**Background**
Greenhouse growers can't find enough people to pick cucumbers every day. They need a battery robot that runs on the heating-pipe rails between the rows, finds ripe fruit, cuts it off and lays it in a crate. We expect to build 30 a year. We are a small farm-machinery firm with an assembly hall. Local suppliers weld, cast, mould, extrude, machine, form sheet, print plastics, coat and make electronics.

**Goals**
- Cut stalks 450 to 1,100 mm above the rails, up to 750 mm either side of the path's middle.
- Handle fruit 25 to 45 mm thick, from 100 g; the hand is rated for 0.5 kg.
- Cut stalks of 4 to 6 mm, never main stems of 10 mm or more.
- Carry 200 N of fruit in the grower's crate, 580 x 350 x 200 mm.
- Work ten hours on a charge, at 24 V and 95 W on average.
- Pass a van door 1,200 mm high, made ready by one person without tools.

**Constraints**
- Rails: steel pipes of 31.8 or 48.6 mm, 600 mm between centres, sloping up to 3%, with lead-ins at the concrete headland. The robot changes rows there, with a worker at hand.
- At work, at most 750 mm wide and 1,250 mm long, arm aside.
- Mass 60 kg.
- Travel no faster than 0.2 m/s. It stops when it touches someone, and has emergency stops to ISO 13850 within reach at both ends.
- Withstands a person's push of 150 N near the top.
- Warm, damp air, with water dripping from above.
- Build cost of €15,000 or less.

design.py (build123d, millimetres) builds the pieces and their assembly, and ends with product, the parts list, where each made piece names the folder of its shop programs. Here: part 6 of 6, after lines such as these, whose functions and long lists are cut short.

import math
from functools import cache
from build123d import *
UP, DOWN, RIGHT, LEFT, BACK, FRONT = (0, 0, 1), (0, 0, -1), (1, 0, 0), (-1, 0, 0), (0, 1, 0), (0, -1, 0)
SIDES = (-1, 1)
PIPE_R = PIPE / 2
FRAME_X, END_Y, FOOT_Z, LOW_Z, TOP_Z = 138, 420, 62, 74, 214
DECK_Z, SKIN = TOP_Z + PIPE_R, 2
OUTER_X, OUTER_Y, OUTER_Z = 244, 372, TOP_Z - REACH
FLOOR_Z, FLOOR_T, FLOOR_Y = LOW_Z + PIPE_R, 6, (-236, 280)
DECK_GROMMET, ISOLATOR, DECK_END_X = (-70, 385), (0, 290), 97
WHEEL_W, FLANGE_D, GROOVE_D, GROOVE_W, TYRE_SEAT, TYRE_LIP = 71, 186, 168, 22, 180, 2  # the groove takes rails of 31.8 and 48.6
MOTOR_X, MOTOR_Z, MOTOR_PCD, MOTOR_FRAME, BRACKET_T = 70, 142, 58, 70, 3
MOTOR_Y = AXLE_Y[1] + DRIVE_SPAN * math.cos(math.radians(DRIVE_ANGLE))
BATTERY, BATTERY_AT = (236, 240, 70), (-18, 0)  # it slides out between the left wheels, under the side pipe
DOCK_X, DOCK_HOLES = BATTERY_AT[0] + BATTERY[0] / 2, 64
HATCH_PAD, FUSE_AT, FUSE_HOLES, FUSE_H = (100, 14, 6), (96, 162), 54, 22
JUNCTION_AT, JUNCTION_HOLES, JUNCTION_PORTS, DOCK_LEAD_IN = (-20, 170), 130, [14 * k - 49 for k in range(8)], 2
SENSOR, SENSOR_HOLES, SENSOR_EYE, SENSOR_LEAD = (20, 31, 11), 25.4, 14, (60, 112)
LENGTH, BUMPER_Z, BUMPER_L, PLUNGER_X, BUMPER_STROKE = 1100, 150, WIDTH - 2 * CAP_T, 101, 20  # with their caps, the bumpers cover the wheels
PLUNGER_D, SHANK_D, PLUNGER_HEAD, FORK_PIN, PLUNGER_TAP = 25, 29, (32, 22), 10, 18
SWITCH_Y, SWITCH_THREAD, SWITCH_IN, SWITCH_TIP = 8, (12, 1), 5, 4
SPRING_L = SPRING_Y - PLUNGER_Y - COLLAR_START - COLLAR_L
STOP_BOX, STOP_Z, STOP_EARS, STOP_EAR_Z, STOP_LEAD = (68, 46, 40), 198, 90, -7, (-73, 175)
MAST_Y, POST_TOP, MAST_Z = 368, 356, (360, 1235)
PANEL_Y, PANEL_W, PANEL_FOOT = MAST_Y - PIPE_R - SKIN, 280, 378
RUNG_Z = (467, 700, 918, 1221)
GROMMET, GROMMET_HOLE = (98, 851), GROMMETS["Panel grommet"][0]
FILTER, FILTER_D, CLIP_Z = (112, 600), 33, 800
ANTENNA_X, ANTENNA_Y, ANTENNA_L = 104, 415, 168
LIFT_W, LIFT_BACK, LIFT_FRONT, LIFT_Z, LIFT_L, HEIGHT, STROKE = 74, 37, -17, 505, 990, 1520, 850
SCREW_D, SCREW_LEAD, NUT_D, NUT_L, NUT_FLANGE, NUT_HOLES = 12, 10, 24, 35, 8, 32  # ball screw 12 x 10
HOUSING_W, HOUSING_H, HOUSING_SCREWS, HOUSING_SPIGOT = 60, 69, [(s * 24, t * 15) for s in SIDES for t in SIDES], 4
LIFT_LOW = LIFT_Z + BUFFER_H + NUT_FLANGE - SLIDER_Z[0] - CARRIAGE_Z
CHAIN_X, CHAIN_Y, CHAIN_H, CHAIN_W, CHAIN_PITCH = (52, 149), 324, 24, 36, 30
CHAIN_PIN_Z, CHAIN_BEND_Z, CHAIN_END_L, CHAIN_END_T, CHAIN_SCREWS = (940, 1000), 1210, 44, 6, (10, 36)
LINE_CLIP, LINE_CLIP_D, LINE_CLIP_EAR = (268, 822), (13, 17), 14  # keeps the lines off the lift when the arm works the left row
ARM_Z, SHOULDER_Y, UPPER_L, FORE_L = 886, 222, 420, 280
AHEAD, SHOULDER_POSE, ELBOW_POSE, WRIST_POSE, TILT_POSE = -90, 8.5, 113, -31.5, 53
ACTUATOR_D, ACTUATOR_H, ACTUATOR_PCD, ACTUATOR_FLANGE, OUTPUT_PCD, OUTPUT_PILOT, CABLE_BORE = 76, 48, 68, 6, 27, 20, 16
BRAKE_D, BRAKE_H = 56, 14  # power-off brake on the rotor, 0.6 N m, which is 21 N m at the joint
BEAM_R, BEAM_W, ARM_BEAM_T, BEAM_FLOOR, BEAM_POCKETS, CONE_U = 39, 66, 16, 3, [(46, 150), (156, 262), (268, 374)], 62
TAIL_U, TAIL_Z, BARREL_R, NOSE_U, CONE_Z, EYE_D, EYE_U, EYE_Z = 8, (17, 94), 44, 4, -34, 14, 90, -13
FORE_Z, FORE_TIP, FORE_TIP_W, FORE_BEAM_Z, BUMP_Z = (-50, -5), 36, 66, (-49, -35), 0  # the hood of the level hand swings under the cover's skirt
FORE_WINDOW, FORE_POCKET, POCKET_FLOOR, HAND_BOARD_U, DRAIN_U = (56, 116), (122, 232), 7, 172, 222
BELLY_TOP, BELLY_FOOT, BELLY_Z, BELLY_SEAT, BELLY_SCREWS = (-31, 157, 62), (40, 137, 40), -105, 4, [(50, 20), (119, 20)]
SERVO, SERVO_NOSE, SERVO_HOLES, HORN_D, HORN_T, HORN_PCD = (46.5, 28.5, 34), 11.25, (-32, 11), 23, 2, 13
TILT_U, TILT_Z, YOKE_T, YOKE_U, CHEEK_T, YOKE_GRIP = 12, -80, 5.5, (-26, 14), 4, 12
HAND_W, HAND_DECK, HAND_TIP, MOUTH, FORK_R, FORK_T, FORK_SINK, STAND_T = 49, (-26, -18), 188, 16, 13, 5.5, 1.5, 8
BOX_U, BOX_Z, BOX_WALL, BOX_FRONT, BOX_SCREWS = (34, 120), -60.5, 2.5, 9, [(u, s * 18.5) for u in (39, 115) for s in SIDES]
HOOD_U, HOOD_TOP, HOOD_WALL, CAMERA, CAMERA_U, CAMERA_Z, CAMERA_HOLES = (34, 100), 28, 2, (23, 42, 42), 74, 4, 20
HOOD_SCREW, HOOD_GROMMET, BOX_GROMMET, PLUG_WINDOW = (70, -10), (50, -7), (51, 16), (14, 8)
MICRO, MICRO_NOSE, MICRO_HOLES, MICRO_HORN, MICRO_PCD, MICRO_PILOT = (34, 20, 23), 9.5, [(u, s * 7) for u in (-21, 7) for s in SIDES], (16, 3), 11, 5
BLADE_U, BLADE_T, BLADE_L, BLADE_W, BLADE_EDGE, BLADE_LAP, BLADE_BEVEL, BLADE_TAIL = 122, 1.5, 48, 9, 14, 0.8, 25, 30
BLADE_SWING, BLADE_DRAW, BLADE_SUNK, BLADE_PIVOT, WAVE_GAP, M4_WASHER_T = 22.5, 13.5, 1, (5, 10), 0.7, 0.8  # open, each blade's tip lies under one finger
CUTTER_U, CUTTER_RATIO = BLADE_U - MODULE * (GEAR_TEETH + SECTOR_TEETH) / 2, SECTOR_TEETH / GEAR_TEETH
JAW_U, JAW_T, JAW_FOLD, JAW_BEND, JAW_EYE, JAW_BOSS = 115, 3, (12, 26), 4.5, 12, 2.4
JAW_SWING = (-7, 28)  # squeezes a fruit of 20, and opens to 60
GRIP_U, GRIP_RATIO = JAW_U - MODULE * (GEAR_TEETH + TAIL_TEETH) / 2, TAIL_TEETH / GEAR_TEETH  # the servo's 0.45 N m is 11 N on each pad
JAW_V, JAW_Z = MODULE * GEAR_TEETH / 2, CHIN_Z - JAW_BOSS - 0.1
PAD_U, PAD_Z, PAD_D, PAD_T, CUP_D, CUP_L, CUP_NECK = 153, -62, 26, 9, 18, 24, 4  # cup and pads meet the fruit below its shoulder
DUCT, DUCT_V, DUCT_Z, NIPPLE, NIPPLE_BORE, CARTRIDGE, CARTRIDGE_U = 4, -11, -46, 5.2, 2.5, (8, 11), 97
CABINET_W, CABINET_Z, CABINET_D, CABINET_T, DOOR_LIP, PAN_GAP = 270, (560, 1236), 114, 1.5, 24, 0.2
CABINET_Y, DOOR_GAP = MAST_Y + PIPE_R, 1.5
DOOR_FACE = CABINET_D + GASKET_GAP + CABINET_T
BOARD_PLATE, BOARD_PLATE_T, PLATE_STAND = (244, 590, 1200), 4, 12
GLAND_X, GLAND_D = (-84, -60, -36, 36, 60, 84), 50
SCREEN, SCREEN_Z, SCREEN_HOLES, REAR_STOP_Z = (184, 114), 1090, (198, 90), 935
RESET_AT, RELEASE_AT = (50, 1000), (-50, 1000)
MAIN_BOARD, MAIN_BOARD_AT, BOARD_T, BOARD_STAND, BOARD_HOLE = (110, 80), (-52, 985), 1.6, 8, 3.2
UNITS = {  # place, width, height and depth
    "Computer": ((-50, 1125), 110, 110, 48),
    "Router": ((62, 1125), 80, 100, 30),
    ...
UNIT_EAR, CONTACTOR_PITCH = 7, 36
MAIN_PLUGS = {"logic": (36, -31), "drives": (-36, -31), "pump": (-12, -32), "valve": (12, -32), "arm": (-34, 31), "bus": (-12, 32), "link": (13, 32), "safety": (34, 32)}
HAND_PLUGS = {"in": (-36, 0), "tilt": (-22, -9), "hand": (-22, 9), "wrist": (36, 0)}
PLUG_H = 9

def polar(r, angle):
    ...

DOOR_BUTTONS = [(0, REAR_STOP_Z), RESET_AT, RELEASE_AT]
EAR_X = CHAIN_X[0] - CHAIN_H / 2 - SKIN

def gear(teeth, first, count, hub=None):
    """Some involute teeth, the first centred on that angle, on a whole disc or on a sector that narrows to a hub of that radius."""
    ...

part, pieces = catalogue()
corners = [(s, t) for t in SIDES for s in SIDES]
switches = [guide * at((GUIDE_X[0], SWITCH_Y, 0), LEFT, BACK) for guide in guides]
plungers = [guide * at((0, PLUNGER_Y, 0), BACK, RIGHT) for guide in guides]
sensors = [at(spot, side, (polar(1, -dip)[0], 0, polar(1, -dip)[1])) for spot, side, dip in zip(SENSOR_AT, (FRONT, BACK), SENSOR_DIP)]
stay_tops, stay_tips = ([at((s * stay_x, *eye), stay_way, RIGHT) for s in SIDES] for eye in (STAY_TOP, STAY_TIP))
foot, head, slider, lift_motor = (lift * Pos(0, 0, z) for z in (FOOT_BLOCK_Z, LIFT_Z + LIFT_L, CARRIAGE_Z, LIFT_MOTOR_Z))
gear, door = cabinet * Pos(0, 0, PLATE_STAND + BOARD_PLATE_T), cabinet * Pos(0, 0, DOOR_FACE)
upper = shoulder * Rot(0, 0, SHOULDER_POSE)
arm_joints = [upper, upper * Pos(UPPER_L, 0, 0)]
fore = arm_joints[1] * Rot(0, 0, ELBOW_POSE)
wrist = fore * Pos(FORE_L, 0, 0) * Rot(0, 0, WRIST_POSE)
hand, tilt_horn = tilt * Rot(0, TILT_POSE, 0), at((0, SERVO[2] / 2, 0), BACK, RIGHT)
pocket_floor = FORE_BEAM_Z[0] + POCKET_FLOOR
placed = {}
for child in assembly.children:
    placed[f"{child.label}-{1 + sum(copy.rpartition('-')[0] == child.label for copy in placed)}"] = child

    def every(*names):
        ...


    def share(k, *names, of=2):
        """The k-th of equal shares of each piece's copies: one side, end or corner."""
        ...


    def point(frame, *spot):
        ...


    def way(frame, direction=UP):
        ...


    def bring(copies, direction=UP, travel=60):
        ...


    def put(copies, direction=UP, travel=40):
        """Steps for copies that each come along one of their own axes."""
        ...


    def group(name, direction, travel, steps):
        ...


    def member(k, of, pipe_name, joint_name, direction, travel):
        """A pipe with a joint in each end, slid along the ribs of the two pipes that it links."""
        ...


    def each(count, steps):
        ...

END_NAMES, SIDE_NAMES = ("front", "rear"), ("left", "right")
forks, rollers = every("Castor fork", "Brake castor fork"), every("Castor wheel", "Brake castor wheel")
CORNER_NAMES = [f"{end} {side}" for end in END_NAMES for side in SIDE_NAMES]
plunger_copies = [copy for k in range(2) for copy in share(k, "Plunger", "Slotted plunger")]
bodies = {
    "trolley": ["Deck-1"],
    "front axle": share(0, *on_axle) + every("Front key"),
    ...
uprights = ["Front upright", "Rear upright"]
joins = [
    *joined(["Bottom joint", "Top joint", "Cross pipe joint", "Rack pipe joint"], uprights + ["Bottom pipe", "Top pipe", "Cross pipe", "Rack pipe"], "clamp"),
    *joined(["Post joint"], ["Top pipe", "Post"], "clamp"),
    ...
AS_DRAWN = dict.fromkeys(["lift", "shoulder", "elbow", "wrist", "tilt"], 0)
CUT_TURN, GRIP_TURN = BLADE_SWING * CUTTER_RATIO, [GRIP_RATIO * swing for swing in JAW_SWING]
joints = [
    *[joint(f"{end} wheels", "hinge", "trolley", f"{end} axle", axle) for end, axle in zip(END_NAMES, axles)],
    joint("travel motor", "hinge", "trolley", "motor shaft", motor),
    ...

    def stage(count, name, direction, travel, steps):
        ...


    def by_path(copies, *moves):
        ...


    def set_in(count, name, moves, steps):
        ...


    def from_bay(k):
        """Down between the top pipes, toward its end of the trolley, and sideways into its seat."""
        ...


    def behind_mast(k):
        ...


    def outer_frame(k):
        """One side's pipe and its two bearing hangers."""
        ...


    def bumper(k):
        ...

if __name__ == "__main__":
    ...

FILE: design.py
    def sensor(k):
        return put(share(k, "Rail sensor"), travel=20) + put(share(k, "Sensor screw"), travel=20)

    def brake_castor(k):
        return put(f"{SIDE_NAMES[k].title()} castor bracket") + bring(share(k, "Brake castor plate", "Brake castor fork", "Brake castor wheel"), DOWN) + put(share(k, "Brake castor screw")) + (sensor(k) if k else [])

    outward = lambda k: (SIDES[k % 2], 0, 0)
    top_frame = (
        put(share(1, "Rack pipe")) + put(share(1, "Rack pipe joint"), DOWN) + bring(every("Top pipe"), BACK, 620)
        + each(2, lambda k: bring(share(k, "Cross joint"), (0, SIDES[k], 0))) + bring(every("Post joint"), BACK) + put("Post") + put("Top joint", DOWN)
    )
    floor_plate = (
        put("Floor") + each(2, lambda k: bring(share(k, "Castor plate", "Castor fork", "Castor wheel"), DOWN)) + put("Castor screw")
        + put("Battery rail") + put("Dock") + put("Junction") + put("Main fuse") + put("Bay screw")
        + group("travel drive", UP, 60, put("Motor bracket") + bring(every("Gearmotor", "Gearmotor shaft"), LEFT) + put("Gearmotor screw") + put("Motor key", BACK, 10) + put("Motor sprocket") + put(share(0, "Sprocket set screw"))) + put("Bracket screw")
    )
    frame = (
        bring(every(*uprights)) + put("Upright cap")
        + each(2, lambda k: member(k, 2, "Bottom pipe", "Bottom joint", UP, 320) + member(k, 3, "Cross pipe", "Cross pipe joint", UP, 320))
        + group("floor", UP, 320, floor_plate) + put("Floor screw")
        + group("top frame", UP, 170, top_frame) + member(2, 3, "Cross pipe", "Cross pipe joint", UP, 170) + member(0, 2, "Rack pipe", "Rack pipe joint", UP, 40)
        + put("Lock plug", travel=50) + group("rear plate", BACK, 40, put("Rear plate") + put("Rear grommet")) + put("Rear plate screw") + put("Plug screw")
        + stage(2, "brake castor", lambda k: BACK, 40, brake_castor) + put("Castor bolt", travel=60) + put("Castor nut", travel=20)
        + bring(every("Left stay bracket", "Right stay bracket"), BACK) + put("Stay bolt", travel=60) + each(2, lambda k: by_path(share(k, "Stay nut"), (0, -10, 0), (30 * SIDES[k], 0, 0)))
        + group("front plate", FRONT, 40, put("Front plate") + put("Stop box nut") + put(every("Stop box", "Stop button")) + put("Stop lid screw") + put("Stop box screw", travel=60)) + put("Front plate screw")
    )
    bumpers = (
        set_in(4, "guide", from_bay, lambda k: put(share(k, "Guide", of=4)) + put(share(k, "Guide bush", of=4))) + put("Front grommet") + put("Guide screw") + put("Bumper spring")
        + stage(2, "bumper", lambda k: (0, SIDES[k], 0), 140, bumper) + put("Plunger washer", travel=20) + put("Plunger screw", travel=30)
        + set_in(4, "switch", from_bay, lambda k: put(share(k, "Bumper switch", "Switch tip", of=4)) + put(share(k, "Switch nut", of=4)))
    )
    running_gear = (
        group("right panel", RIGHT, 50, put("Right panel") + put(share(1, "Hatch nut")) + bring(["Sensor bracket-1"], LEFT) + put("Sensor bracket screw") + sensor(0)) + put(share(1, "Panel screw"))
        + put("Outrigger", UP, 440) + outer_frame(1) + bring(["Axle-1"], LEFT, 500)
        + [{"group": "driven axle", "steps": put(["Axle-2"]) + put("Sprocket key", BACK) + put("Axle sprocket", UP, 250) + put(share(1, "Sprocket set screw"))}] + by_path(["@driven axle"], (-180, 0, 0), (0, 0, 30), (-320, 0, 0))
        + group("left panel", LEFT, 180, put("Left panel") + put(share(0, "Hatch nut"))) + put(share(0, "Panel screw")) + outer_frame(0) + put("Insert set screw", travel=12)
        + [{"put": ["Drive chain-1"], "in_place": "opened"}] + group("front tray", DOWN, 40, put("Front tray") + put("Ballast") + put("Ballast screw")) + put("Rear tray", DOWN) + put("Tray screw")
        + put("Outrigger cap") + put("Gusset", RIGHT, 20) + put("Gusset screw", travel=20) + put("Gusset tip screw") + put("Front key", BACK, 10) + put("Rear key", BACK, 10)
        + stage(4, "wheel", outward, 90, lambda k: put(share(k, "Wheel", of=4)) + put(share(k, "Tyre", of=4)) + put(share(k, "Wheel hub", of=4), travel=80) + put(share(k, "Wheel washer", of=4), travel=50) + put(share(k, "Wheel screw", of=4), travel=50))
        + put("Axle washer") + put("Axle lock washer") + put("Axle screw")
    )
    trolley = (
        frame + bumpers + running_gear
        + group("deck", UP, 170, put("Deck") + put("Deck grommet") + put("Isolator", travel=50) + put("Isolator nut", travel=50)) + put("Deck screw") + put("Deck washer") + put("Deck end screw")
        + put("Rack foot") + put("Rack bar") + put("Front bar screw", travel=70) + put("Rear bar screw")
        + stage(2, "rack rail", outward, 40, lambda k: put(share(k, "Rack rail")) + put(share(k, "Rail cap")) + put(share(k, "Crate lip"), FRONT) + put(share(k, "Lip screw"))) + put("Rack rail screw")
        + put("Mast rest") + put("Rest screw") + put("Crate rest") + put("Crate rest screw")
        + bring(every("Post plate"), FRONT, 20) + put("Post plate screw") + each(2, lambda k: bring(share(k, "Post tie"), outward(k), 20)) + put("Tie screw") + put("Tie edge screw")
    )
    slide = (
        put(every("Guide rail", "Guide block")) + put("Slider", FRONT) + put("Block screw", travel=50) + put("Strip glide", FRONT)
        + put(every("Ball screw", "Ball nut"), DOWN, 640) + put("Ball nut screw", travel=20)
    )
    lift_axis = (
        put("Lift body") + put("Lift dowel", DOWN) + put("Strip magnet", FRONT) + group("slide", UP, 1080, slide) + put("Rail screw")
        + group("lift foot", DOWN, 100, put("Lift foot") + put(share(0, "Buffer"), DOWN) + each(2, lambda k: put(share(1 - k, "Foot bearing outer", "Foot bearing inner"), DOWN)))
        + put("Foot screw", travel=70) + put("Lock nut", DOWN, 50)
        + put(every("Head bearing outer", "Head bearing inner")) + group("lift head", UP, 30, put("Lift head") + put(share(1, "Buffer"), DOWN)) + put("Head screw")
        + put("Motor housing", DOWN, 80) + put("Housing screw", travel=90) + group("lift motor", DOWN, 60, put(every("Lift motor", "Lift brake", "Lift encoder", "Lift rotor")) + put("Coupling")) + put("Lift motor screw", travel=20)
        + put("Cover strip", FRONT) + put("Strip clamp") + put("Head clamp") + put("Strip screw") + put("Head clamp screw")
    )
    electrics = put("Gear plate") + put("Board standoff", DOWN) + put("Control board") + put("Control board screw") + put(every(*UNITS)) + put("Unit screw", travel=70)
    mast = (
        put("Mast upright") + each(4, lambda k: member(k, 4, "Rung", "Rung joint", DOWN if k < 1 else UP, 560))
        + bring(every("Lever shim"), FRONT) + bring(every("Fold lever"), BACK) + put("Lever bolt", travel=50) + put("Lever nut", travel=20)
        + put("Hinge beam", FRONT) + put("Beam bolt", travel=60) + put("Lock angle", BACK) + put("Lock angle screw")
        + group("mast panel", FRONT, 40, put("Mast panel") + put("Blind plug") + put("Panel grommet") + put(every("Filter head", "Filter bowl"), FRONT) + put("Filter screw"))
        + bring(every("Strap clip"), UP, 470) + put("Mast panel screw") + put("Mast cap") + put("Chain anchor", FRONT) + put("Anchor screw", travel=60)
        + group("lift", FRONT, 60, lift_axis) + put("Foot bolt", travel=80)
    )
    enclosure = (
        group("cabinet", BACK, 40, put("Cabinet") + [{"put": every("Corner seal"), "in_place": "poured"}] + put("Plate standoff", DOWN) + put("Cabinet grommet") + put("Antenna") + put("Antenna nut", travel=20))
        + put("Cabinet screw") + put("Lift bolt", travel=50) + group("electrics", BACK, 130, electrics) + put("Door pillar", travel=30)
    )
    stays = (
        set_in(2, "gas spring", behind_mast, lambda k: bring(share(k, "Gas spring", "Gas spring rod")) + put(share(k, "Stay pin")) + put(share(k, "Stay washer")))
        + put("Stay pin nut", travel=20) + each(2, lambda k: by_path(share(k, "Lever pin"), *behind_mast(k)))
    )
    cabinet_door = put("Door") + put("Door gasket") + put("Vent") + put("Screen") + put("Screen screw") + put(every("Rear stop button", "Reset button", "Release button")) + put("Button nut")
    along_hand = lambda copies, direction=UP, travel=50: bring(copies, way(hand, direction), travel)
    in_hand = lambda *moves: [[length * v for v in way(hand, direction)] for length, direction in moves]
    slot_way = (*polar(1, -BLADE_DRAW), 0)
    servo_box = (
        put("Servo box") + put("Jaw insert") + put("Blade insert") + put("Box grommet") + put("Suction cup") + by_path(["Cartridge-1"], *in_hand((14, LEFT), (30, UP)))
        + each(2, lambda k: along_hand(share(k, "Micro servo", "Micro horn"))) + put("Cutter servo screw") + put("Grip servo screw") + put("Pinion") + put("Pinion screw") + put("Wave washer")
        + group("driven jaw", way(hand, DOWN), 30, put("Driven jaw") + put(["Pad-2"])) + group("idle jaw", way(hand, DOWN), 30, put("Idle jaw") + put(["Pad-1"])) + put("Jaw pivot")
    )
    whole_hand = (
        put("Hand body") + group("servo box", way(hand, DOWN), 40, servo_box) + put("Servo box screw")
        + by_path(["Fixed blade-1"], *in_hand((BLADE_T - 0.1, DOWN), (60, slot_way))) + along_hand(["Moving blade-1"], slot_way, 70) + put("Blade pivot", travel=20)
        + put("Depth camera", UP, 50) + put("Camera screw", travel=20) + group("hood", way(hand), 60, put("Hood") + put("Hood grommet")) + put("Hood screw")
    )
    forearm = (
        put("Fore beam") + put("Wrist seal") + put(every("Wrist bearing outer", "Wrist bearing inner")) + put(every("Wrist servo", "Wrist horn"), DOWN) + put("Wrist servo screw")
        + put("Board pillar") + put("Hand board") + put("Hand board screw") + put("Fore cover") + put("Fore cover screw")
        + put("Yoke", DOWN) + put("Yoke screw", travel=60) + bring(every("Tilt servo", "Tilt horns"), DOWN) + put("Tilt servo screw")
    )
    arm = (
        put("Upper beam") + put("Beam lid") + put("Beam lid screw") + put("Beam pin") + put("Lip seal", DOWN)
        + each(2, lambda k: put(share(k, "Roller outer ring", "Roller inner ring")))
        # Each hub is pressed in while the top of its bearing's inner ring is still open to a tube anvil
        + stage(2, "hub", lambda k: DOWN, 40, lambda k: put([f"{('Shoulder', 'Elbow')[k]} hub-1"]) + put(share(k, "Hub stop")) + put(share(k, "Hub dowel"), DOWN))
        + each(2, lambda k: put(share(k, "Actuator", "Actuator output"), travel=30)) + put("Actuator screw", travel=70) + put("Output screw", travel=70)
        + put("Right rear cover", FRONT, 60) + put("Right front cover", FRONT, 60) + bring(["Survey camera-1"], way(upper, BACK), 30) + put("Left rear cover", BACK, 60) + put("Left front cover", BACK, 60) + put("Cover screw") + put("Window plug")
        + group("forearm", DOWN, 60, forearm) + put("Fore beam screw") + put("Barrel screw")
        + put("Left belly", DOWN) + put("Right belly", DOWN) + put("Belly screw", travel=70)
    )
    carriage = put("Carriage plate") + group("shelf", FRONT, 30, put("Shelf") + put("Heel dowel", DOWN)) + put("Heel screw") + put("Strip ramp", DOWN) + put("Ramp screw")
    chain = bring(every("Cable chain", "Chain end")) + put("Chain arm", DOWN) + put(share(0, "Chain screw")) + put("Line clip") + put("Line clip screw")
    order = (
        trolley + group("mast", UP, 150, mast)
        + each(2, lambda k: bring(every(*(f"{SIDE_NAMES[k].title()} hinge {half}" for half in ("pin", "eye"))), FRONT)) + put("Lower hinge screw") + put("Upper hinge screw") + put("Lock knob")
        + stays + enclosure + put("Gland", travel=20) + put("Gland nut", travel=15) + group("door", BACK, 50, cabinet_door) + put("Door screw")
        + group("carriage", FRONT, 40, carriage) + put("Table screw") + group("chain", UP, 120, chain) + put("Ear screw") + put(share(1, "Chain screw"))
        + group("arm", UP, 140, arm) + put("Shelf screw") + group("hand", way(hand, RIGHT), 60, whole_hand) + put("Fork screw")
        + put("Battery", LEFT, 280) + group("battery hatch", LEFT, 20, put(["Hatch-1"]) + put("Hatch pad")) + put("Thumb screw", travel=20) + put(["Hatch-2"], UP, 20) + put("Hatch screw", travel=20)
        + put("Crate") + put("Cucumber", DOWN)
    )

    def cable(d, *runs, finish="black rubber"):
        """Straight runs between corners, each given as body, frame, bend radius and corners."""
        bends = [(body, Vector(point(frame, *spot)), r) for body, frame, r, spots in runs for spot in spots]
        legs = [b[1] - a[1] for a, b in zip(bends, bends[1:])]
        room = [leg.length * (0.98 if k in (0, len(legs) - 1) else 0.49) for k, leg in enumerate(legs)]
        through = [(bends[0][0], bends[0][1], legs[0])]
        for k, (body, spot, r) in enumerate(bends[1:-1]):
            cut = min(r * math.tan(math.radians(legs[k].get_angle(legs[k + 1])) / 2), room[k], room[k + 1])
            through += [(body, spot + leg.normalized() * cut * s, leg) for s, leg in zip(SIDES, legs[k:k + 2])]
        through.append((bends[-1][0], bends[-1][1], legs[-1]))
        return {"d": d, "finish": finish, "through": [[body, [round(v, 2) for v in spot], [round(v, 4) for v in leg.normalized()]] for body, spot, leg in through]}

    def terminal(name, dx=0, dz=0):
        (x, z), _, _, depth = UNITS[name]
        return x + dx, z + dz, depth

    def plug(name):
        return *(a + b for a, b in zip(MAIN_BOARD_AT, MAIN_PLUGS[name])), PLATE_STAND - BOARD_PLATE_T + BOARD_T + PLUG_H

    def over(spot, level):
        return spot[0], spot[1], level

    def link(d, a, b, level, **more):
        return cable(d, ("mast", gear, 4 * d, [a, over(a, level), over(b, level), b]), **more)

    def from_gland(k, end, level):
        x, depth = GLAND_X[k], GLAND_D - PLATE_STAND - BOARD_PLATE_T
        return "mast", gear, 22, [(x, CABINET_Z[0] - 40, depth), (x, CABINET_Z[0] + 30, depth), (x, CABINET_Z[0] + 66, level), over(end, level), end]

    def through_deck(dx, dy, *below):
        """Up through the deck, with a bight behind the mast that lets it fold."""
        x, y = DECK_GROMMET[0] + dx, DECK_GROMMET[1] + dy
        return "trolley", world, 21, [*below, (x, y, UNDER_DECK), (x, y, DECK_Z + 60), (x, y + 25, POST_TOP + 30), (x, y + 125, POST_TOP + 60), (x, y + 125, POST_TOP + 110)]

    def to_port(k, *spots):
        x, y = JUNCTION_AT[0] + JUNCTION_PORTS[k], JUNCTION_AT[1]
        return "trolley", world, 14, [*spots, (x, y, spots[-1][2]), (x, y, FLOOR_Z + FLOOR_T + 32)]

    def out_of_panel(start, level, dx, dz, y):
        """From a terminal through both grommets to the front of the mast."""
        x, z = GROMMET[0] + dx, GROMMET[1] + dz
        return ("mast", gear, 20, [start, over(start, level), (-x, z, level)]), ("mast", world, 20, [(x, y, z)])

    def through_chain(dy, in_clip, u, v):
        """Up the chain, down to the carriage, forward through its clip, and in a loop up into the cone under the shoulder."""
        y, r = CHAIN_Y + dy, (CHAIN_X[1] - CHAIN_X[0]) / 2
        x, z = EAR_X + SKIN + LINE_CLIP_D[1] / 2 + in_clip[0], LINE_CLIP[1] + in_clip[1]
        return (("mast", world, r, [(CHAIN_X[1], y, CHAIN_PIN_Z[1] - 80), (CHAIN_X[1], y, CHAIN_BEND_Z + r)]),
                ("carriage", world, r, [(CHAIN_X[0], y, CHAIN_BEND_Z + r), (CHAIN_X[0], y, ARM_Z), (x, y, z), (x, LINE_CLIP[0] - 30, z)]), ("upper arm", upper, 30, [(u, v, LOOP_Z)]))

    def through_elbow(du, v, level, *above):
        return ("upper arm", upper, 13, [*above, (UPPER_L + du, v, level), (UPPER_L + du + 0.1, v, ARM_BEAM_T)]), ("forearm", fore, 13, [(*point(fore.inverse() * arm_joints[1], du, v, 0)[:2], FORE_BEAM_Z[0] - 9)])

    def out_of_belly(v, dz, *inside):
        u, z = BELLY_FOOT[1], BELLY_Z + 4 + dz
        return "forearm", fore, 14, [*inside, (u - 24, v, z + 24), (u + 16, v, z - 16)]

    def hand_plug(name, height=PLUG_H / 2):
        return HAND_BOARD_U + HAND_PLUGS[name][0], HAND_PLUGS[name][1], pocket_floor + BOARD_STAND + BOARD_T + height

    world, UNDER_DECK, OVER_BATTERY, LOOP_Z = Location(), 203, 182, -85
    antenna_depth = ANTENNA_Y - CABINET_Y - PLATE_STAND - BOARD_PLATE_T
    actuator_z = ARM_BEAM_T + ACTUATOR_H + BRAKE_H + 3
    stop_x, stop_y = -STOP_BOX[0] / 2 - 14, -END_Y - PIPE_R - SKIN - STOP_BOX[2] / 2
    filter_ports = [(FILTER[0] + s * 6, PANEL_Y - FILTER_D / 2 - 2, FILTER[1] + 24) for s in SIDES]
    door_depth = DOOR_FACE - PLATE_STAND - BOARD_PLATE_T
    fuse = [(FUSE_AT[0], FUSE_AT[1] + s * 12, FLOOR_Z + FLOOR_T + FUSE_H) for s in SIDES]
    TUBE = {"finish": "#20242c plastic"}

    # Battery rail: 21 to 29.4 V, 30 A at most. Dock, 30 A main fuse beside it, two-pole isolator, then fused branches; two thin-wall cores of 3 mm2 in a sleeve.
    # Drive rail: the battery's voltage, 25 A, behind two contactors in series. Lift driver (10 A peak), travel driver (8 A peak), and through the control board's 10 A fuse the arm; all take 18 to 36 V.
    # Logic rail: 24 V, 2.5 A, from the regulator, always on. Safety relay, contactor coils, rail sensors, control board, and on the board's transistors pump (0.5 A) and valve (0.1 A).
    # Computer rail: 12 V, 5 A, from the converter. Computer (2.1 A), router (0.4 A), touch panel (0.4 A); both cameras take 5 V from the computer's USB.
    # Servo rail: 12 V, 3 A, from the hand board. Wrist, tilt, grip and cut servos, with their encoders, on RS-485; only one at a time draws its peak.
    # Lift: motor, brake and encoder each have a lead to the lift driver. Travel: one cable carries phases, Hall signals and brake to the travel driver.
    # Shoulder and elbow: drivers, encoders and brakes are inside the actuators, on the arm harness (supply and CAN), which goes on to the hand board.
    # Both stop buttons and the four bumper switches are in series on each of the safety relay's two channels. It drops both contactors: all drives lose power and all four brakes close.
    # The relay closes again only on the reset button, and only if both contactors have dropped. While the release button is held, the logic rail opens the travel brake alone, to roll the robot off an obstacle.
    # The valve's lead also brings its vacuum switch to the control board: the blades close only once the cup holds.
    # The two rail sensors are in series, and reach the control board through the junction box, the sensor trunk and the safety relay's terminals: when one loses the rail, travel that way ends.
    cables = [
        cable(6.5, ("trolley", world, 21, [(DOCK_X + 12, BATTERY_AT[1], FLOOR_Z + FLOOR_T + 38), (DOCK_X + 12, BATTERY_AT[1], OVER_BATTERY), over(fuse[0], OVER_BATTERY), fuse[0]])),
        cable(6.5, ("trolley", world, 21, [fuse[1], over(fuse[1], UNDER_DECK), (60, ISOLATOR[1], UNDER_DECK), (10, ISOLATOR[1], UNDER_DECK)])),
        cable(6.5, through_deck(-5.5, -3, (-10, ISOLATOR[1], UNDER_DECK), (DECK_GROMMET[0] - 5.5, ISOLATOR[1], UNDER_DECK)), from_gland(5, terminal("Fuse block", 0, -32), 84)),
        cable(6.5, through_deck(5.5, -3, (MOTOR_X - 92, MOTOR_Y + 11, MOTOR_Z + 35), (MOTOR_X - 92, MOTOR_Y + 40, MOTOR_Z + 35), (-50, 330, UNDER_DECK)), from_gland(4, terminal("Travel driver", 0, -42), 70)),
        cable(5, through_deck(0, 6.5, (JUNCTION_AT[0] + JUNCTION_PORTS[0], JUNCTION_AT[1], FLOOR_Z + FLOOR_T + 32), (JUNCTION_AT[0] + JUNCTION_PORTS[0], JUNCTION_AT[1], UNDER_DECK + 8)), from_gland(3, terminal("Safety relay", 0, -40), 76)),
        *[cable(3, to_port(k, point(switch, 0, 0, 32), (32 * s, t * (END_Y - SWITCH_Y), BUMPER_Z), (32 * s, t * 350, BUMPER_Z), (32 * s, t * 315, OVER_BATTERY + 10))) for switch, (s, t), k in zip(switches, corners, (2, 5, 3, 6))],
        cable(4, to_port(1, (stop_x, stop_y, STOP_Z + 8), (STOP_LEAD[0], stop_y, STOP_Z + 8), (STOP_LEAD[0], stop_y, STOP_LEAD[1]), (STOP_LEAD[0], -OUTER_Y - 36, STOP_LEAD[1]), (STOP_LEAD[0], -OUTER_Y - 22, 156), (STOP_LEAD[0], -330, 156), (STOP_LEAD[0], -290, OVER_BATTERY - 6))),
        cable(3, to_port(4, *[point(sensors[0], -back, 0, SENSOR[2] / 2) for back in (SENSOR[0] / 2, 36)], (100, -300, 128), (0, -230, OVER_BATTERY - 10))),
        cable(3, to_port(7, *[point(sensors[1], -back, 0, SENSOR[2] / 2) for back in (SENSOR[0] / 2, 22)], (150, 460, 116), (SENSOR_LEAD[0], 460, SENSOR_LEAD[1]), (SENSOR_LEAD[0], 390, SENSOR_LEAD[1]), (48, 335, 140), (48, 290, OVER_BATTERY + 2))),
        *[cable(d, ("mast", lift_motor, 18, [(HOUSING_W / 2 + 12, 0, z), (x, 0, z), (x, 26, -64 - 8 * k), (x, 100, -64 - 8 * k)]), from_gland(2 - k, terminal("Lift driver", 12 - 12 * k, -42), 72))
          for k, (d, x, z) in enumerate(((5, 62, -18), (4, 70, -43), (5, 90, -98)))],
        link(5, terminal("Fuse block", -8, 0), terminal("Contactor", -10, 27), 72),
        link(5, terminal("Contactor", -10, -27), terminal("Contactor", CONTACTOR_PITCH - 10, -27), 72),
        link(5, terminal("Contactor", CONTACTOR_PITCH + 10, 27), terminal("Travel driver", 0, 42), 84),
        link(5, terminal("Contactor", CONTACTOR_PITCH, 27), terminal("Lift driver", 0, 42), 78),
        link(5, terminal("Contactor", CONTACTOR_PITCH - 10, 27), plug("drives"), 77),
        link(4, terminal("Fuse block", 0, 32), terminal("Converter", -12, -32), 50),
        link(4, terminal("Fuse block", 0, 16), terminal("Regulator", -14, -32), 70),
        link(3, terminal("Regulator", 0, -32), plug("logic"), 44),
        link(3, terminal("Regulator", 14, -32), terminal("Safety relay", 7, 25), 72),
        *[link(3, terminal("Safety relay", 5 * s, -25), terminal("Contactor", dx, 0), 68) for s, dx in zip(SIDES, (CONTACTOR_PITCH, 0))],
        link(3, terminal("Safety relay", -7, 40), plug("safety"), 66),
        *[cable(3, ("mast", gear, 12, [(x, z - 10, door_depth - 20), (x, z - 26, door_depth - 20), over(end, door_depth - 20), end]))
          for (x, z), end in zip(DOOR_BUTTONS, (terminal("Safety relay", -5, 25), terminal("Safety relay", 5, 40), terminal("Travel driver", -14, 42)))],
        cable(3, ("mast", gear, 12, [(RELEASE_AT[0] + 10, RELEASE_AT[1], door_depth - 20), (RELEASE_AT[0] + 26, RELEASE_AT[1], door_depth - 20), terminal("Regulator", 0, 32)[:2] + (door_depth - 20,), terminal("Regulator", 0, 32)])),
        link(4, terminal("Converter", -12, 32), terminal("Computer", 40, -45), 61),
        link(3, terminal("Converter", 12, 32), terminal("Router", 18, -40), 44),
        link(4, terminal("Computer", 26, -45), terminal("Router", -18, -40), 64),
        cable(4, ("mast", gear, 14, [terminal("Computer", 12, -45), over(terminal("Computer", 12, -45), 64), (20, SCREEN_Z + 20, 64), (20, SCREEN_Z + 20, door_depth - 22)])),
        link(3, terminal("Computer", -2, -45), plug("link"), 58),
        link(3, plug("bus"), terminal("Lift driver", -10, 0), 84),
        link(3, terminal("Lift driver", 10, 0), terminal("Travel driver", 0, 0), 66),
        link(3, plug("pump"), over(terminal("Pump", 0, -20), 40), 58),
        link(3, plug("valve"), terminal("Valve", 0, 18), 52),
        *[cable(2.5, ("mast", gear, 10, [terminal("Router", s * 22, 40), over(terminal("Router", s * 22, 40), 56), (s * ANTENNA_X, 1200, 56), (s * ANTENNA_X, 1200, antenna_depth), (s * ANTENNA_X, CABINET_Z[1] - 7, antenna_depth)])) for s in SIDES],
        link(4, terminal("Pump", -12, 30), terminal("Valve", 0, -18), 62, **TUBE),
        cable(4, *out_of_panel(terminal("Valve"), 62, 1, -5.5, filter_ports[0][1]), ("mast", world, 20, [(filter_ports[0][0] + 8, filter_ports[0][1], 740), over(filter_ports[0], 660), filter_ports[0]]), **TUBE),
        cable(6, *out_of_panel(plug("arm"), 52, 4, 3, CHAIN_Y - 9), *through_chain(-9, (3, 0), CONE_U + 1, 6), ("upper arm", upper, 20, [(CONE_U + 1, 6, actuator_z), (24, 7, actuator_z)])),
        cable(5, ("upper arm", upper, 20, [(24, -7, actuator_z), (UPPER_L - 24, -7, actuator_z)])),
        cable(4, *through_elbow(3, 3, 101, (UPPER_L - 23, 7, actuator_z + 3), (UPPER_L - 23, 7, 101)), ("forearm", fore, 14, [(70, 0, FORE_BEAM_Z[0] - 9), over((100, 0), hand_plug("in")[2]), hand_plug("in")])),
        cable(3, *out_of_panel(terminal("Computer", -38, -45), 64, -4, 5, CHAIN_Y - 2), *through_chain(-2, (0.3, 4.3), CONE_U - 6, 0), ("upper arm", upper, 12, [(CONE_U - 6, 0, EYE_Z), (EYE_U - 12, 0, EYE_Z)])),
        cable(4, *out_of_panel(terminal("Computer", -22, -45), 68, -4.5, -1, CHAIN_Y + 4), *through_chain(4, (-2.6, 1.8), CONE_U - 4, -7), *through_elbow(-3.5, 0, 96, (CONE_U - 4, -7, 40), (290, -1, 40), (360, 0, 96)), out_of_belly(4, 4, (90, 4, FORE_BEAM_Z[0] - 9)),
              ("forearm", fore, 40, [(185, 24, -176)]), ("hand", hand, 20, [(HOOD_GROMMET[0] - 8, 55, -70), (HOOD_GROMMET[0], 55, HOOD_GROMMET[1])]), ("hand", hand, 13, [(HOOD_GROMMET[0], 0, HOOD_GROMMET[1]), (CAMERA_U, 0, HOOD_GROMMET[1])])),
        cable(4, ("mast", world, 40, [filter_ports[1], over(filter_ports[1], 680), (128, CHAIN_Y + 10, 820)]), *through_chain(10, (-2.4, -2.6), CONE_U + 4, -6), *through_elbow(2, -3, 92, (CONE_U + 4, -6, 32), (300, 2, 32), (366, -1, 92)), out_of_belly(-4, -4, (82, -4, FORE_BEAM_Z[0] - 12)),
              ("forearm", fore, 30, [(158, -24, -180), (186, -70, -212), (226, -48, -210)]), ("hand", hand, 25, [(BOX_GROMMET[0], -BOX_GROMMET[1], BOX_Z - 40)]), ("hand", hand, 13, [(BOX_GROMMET[0], -BOX_GROMMET[1], DUCT_Z), (84, -13, DUCT_Z), (CARTRIDGE_U - 4, DUCT_V, DUCT_Z), (CARTRIDGE_U + CARTRIDGE[1] - 1, DUCT_V, DUCT_Z)]), **TUBE),
        cable(3, ("forearm", fore, 10, [hand_plug("wrist"), (225, 0, hand_plug("wrist")[2]), (235, 0, -20), (FORE_L + SERVO_NOSE - SERVO[0] + 2, 0, -20)])),
        cable(3, out_of_belly(-4, 4, hand_plug("tilt", PLUG_H), hand_plug("tilt", 21), over((110, -9), hand_plug("tilt", 21)[2]), (92, -6, -48)), ("forearm", fore, 30, [(180, -4, -172)]), ("wrist", wrist, 22, [(-52, 0, -172), (-48, 0, TILT_Z), (TILT_U + SERVO_NOSE - SERVO[0] + 2, 0, TILT_Z)])),
        cable(3, out_of_belly(4, -4, hand_plug("hand", PLUG_H), hand_plug("hand", 21), over((110, 9), hand_plug("hand", 21)[2]), (88, 8, -52)), ("forearm", fore, 30, [(158, 20, -180), (195, 74, -212), (250, 64, -208)]), ("hand", hand, 25, [(*BOX_GROMMET, BOX_Z - 36)]), ("hand", hand, 10, [(*BOX_GROMMET, DUCT_Z), (GRIP_U - MICRO_NOSE, BOX_GROMMET[1], DUCT_Z)])),
        cable(3, ("hand", hand, 10, [(CUTTER_U + MICRO_NOSE, -5, -51), (CUTTER_U + MICRO_NOSE + 14, JAW_V - MICRO[1] / 2, -51)])),
    ]

    over_crate = {**AS_DRAWN, "lift": -120, "shoulder": -45, "elbow": -35, "wrist": -70, "tilt": -15}
    along_row = {"roll": 180, **{f"{end} wheels": math.degrees(180 / (GROOVE_D / 2)) for end in END_NAMES}}
    at_plant = {**AS_DRAWN, "lift": 300, "shoulder": 50, "elbow": -60, "wrist": 10, "tilt": -TILT_POSE}

    product = {
        "name": "Cucumber harvesting robot",
        "yearly": 30,
        "pieces": pieces,
        "bodies": bodies,
        "joins": joins,
        "joints": joints,
        "stops": [
            *[{"joint": f"{name} plunger", "at": 0, "between": [share(k, "Plunger washer", of=4)[0], share(k, "Guide bush", of=4)[1]]} for k, name in enumerate(CORNER_NAMES)],
            *[{"joint": f"{name} plunger", "at": BUMPER_STROKE, "between": [plunger_copies[k], share(k, "Guide bush", of=4)[0]]} for k, name in enumerate(CORNER_NAMES)],
            {"joint": "fold", "at": 0, "between": ["Lock angle-1", "Rear upright-1"]},
            {"joint": "fold", "at": 90, "between": ["Lift body-1", "Mast rest-1"]},
            {"joint": "lift", "at": LIFT_LOW, "between": ["Ball nut-1", "Buffer-1"]},
            {"joint": "lift", "at": LIFT_LOW + STROKE, "between": ["Slider-1", "Buffer-3"]},
        ],
        "loops": [
            *[{"between": [f"{end} right plunger", f"{end} bumper"], "at": point(plunger, 0, 0, FORK_PIN), "axis": list(UP), "type": "slot", "along": list(RIGHT)} for end, plunger in zip(END_NAMES, plungers[1::2])],
            *[{"between": [f"{side} gas rod", "mast"], "at": point(tip), "axis": list(RIGHT)} for side, tip in zip(SIDE_NAMES, stay_tips)],
        ],
        "followers": [{"joint": f"{name} switch", "between": [tip, plunger], "toward": -1} for name, tip, plunger in zip(CORNER_NAMES, every("Switch tip"), plunger_copies)],
        "bends": [["Cover strip-1", presser] for presser in every("Slider", "Strip glide", "Strip ramp")],
        "couples": [
            {"follows": "travel motor", "drive": "rear wheels", "between": ["Motor sprocket-1", "Axle sprocket-1"], "belt": "Drive chain-1"},
            {"follows": "ball screw", "drive": "lift", "ratio": -360 / SCREW_LEAD, "between": ["Ball screw-1", "Ball nut-1"], "unit": True},
            {"follows": "driven jaw", "drive": "grip", "ratio": 1 / GRIP_RATIO, "between": ["Driven jaw-1", "Pinion-2"]},
            {"follows": "idle jaw", "drive": "driven jaw", "ratio": -1, "between": ["Idle jaw-1", "Driven jaw-1"]},
            {"follows": "blade", "drive": "cut", "ratio": -1 / CUTTER_RATIO, "between": ["Moving blade-1", "Pinion-1"]},
        ],
        "drives": [
            {"joint": "rear wheels", "by": ["Gearmotor-1", "Gearmotor shaft-1"], "rated": 8.5, "peak": 12, "speed": 100, "brake": True},
            {"joint": "lift", "by": ["Lift motor-1", "Lift rotor-1"], "rated": 180, "peak": 400, "speed": 180, "brake": True},  # held below the screw's whirling speed
            {"joint": "shoulder", "by": ["Actuator-1", "Actuator output-1"], "rated": 9, "peak": 15, "speed": 90, "brake": True},
            {"joint": "elbow", "by": ["Actuator-2", "Actuator output-2"], "rated": 9, "peak": 15, "speed": 120, "brake": True},
            {"joint": "wrist", "by": ["Wrist servo-1", "Wrist horn-1"], "rated": 2, "peak": 4.1, "speed": 180},
            {"joint": "tilt", "by": ["Tilt servo-1", "Tilt horns-1"], "rated": 2, "peak": 4.1, "speed": 90},
            {"joint": "cut", "by": ["Micro servo-1", "Micro horn-1"], "rated": 0.45, "peak": 0.9, "speed": 300},
            {"joint": "grip", "by": ["Micro servo-2", "Micro horn-2"], "rated": 0.45, "peak": 0.9, "speed": 240},
        ],
        "tools": [{"on": "Hand body-1", "at": point(hand, PAD_U, 0, PAD_Z), "payload_kg": 0.5}],
        # The floor is where it is pushed on its castors; the grooved wheels drive it on the pipe rails, which belong to the greenhouse
        "rolls": {"along": list(FRONT), "wheels": [[f"castor wheel {k + 1}", wheel] for k, wheel in enumerate(rollers)]},
        "slings": [["Cable chain-1", "mast", "carriage"]],  # a chain of links, which is still slack at both ends of the stroke
        "springs": [{"copy": spring, "from": ["trolley", point(placed[spring].location)], "to": [f"{CORNER_NAMES[k]} plunger", point(placed[spring].location, 0, 0, SPRING_L)]} for k, spring in enumerate(every("Bumper spring"))],
        "cables": cables,
        "order": order,
        "show": [
            {"move": {**over_crate, "lift": -60}, "seconds": 1.3},
            {"move": {**over_crate, "grip": GRIP_TURN[1], "cut": -CUT_TURN}, "seconds": 0.7},
            {"move": {**at_plant, **along_row, "shoulder": 30, "elbow": 10, "wrist": -40}, "seconds": 2.4},
            {"move": at_plant, "seconds": 0.9},
            {"move": {**at_plant, "grip": 0}, "seconds": 0.4},
            {"move": {**at_plant, "cut": 0}, "seconds": 0.5},
            {"move": AS_DRAWN, "seconds": 1.8},
        ],
        "carries": [{"on": ["Crate-1"], "newtons": 200}],
        "spec": {
            "size": [LENGTH, None, HEIGHT],  # the arm reaches out past the trolley's width
            "grams": 60000, "volts": 24, "watts": 95, "run_hours": 10,
            "loads": [{"on": "Mast upright-1", "newtons": 150, "way": list(FRONT), "at": [-FRAME_X, MAST_Y, RUNG_Z[-1]]}, {"on": "Hand body-1", "newtons": 5, "way": list(DOWN), "at": point(hand, PAD_U, 0, HAND_DECK[0])}],
            "work": [
                {"drive": "cut", "by": "motor", "out": "blade", "travel": BLADE_SWING, "newtons": 50 * (PAD_U - BLADE_U), "rated": 450},  # 50 N on the stalk
                {"drive": "grip", "by": "motor", "out": "driven jaw", "travel": JAW_SWING[1] - JAW_SWING[0], "newtons": 2 * 6 * (PAD_U - JAW_U), "rated": 450},  # 6 N on each pad
            ],
            "flows": [{"of": "air", "bar": 0.6, "in": point(hand, BOX_U[1] + CUP_L / 2, 0, PAD_Z), "out": point(hand, BOX_U[1] - 14, DUCT_V, DUCT_Z), "bore": 2}],
        },
    }
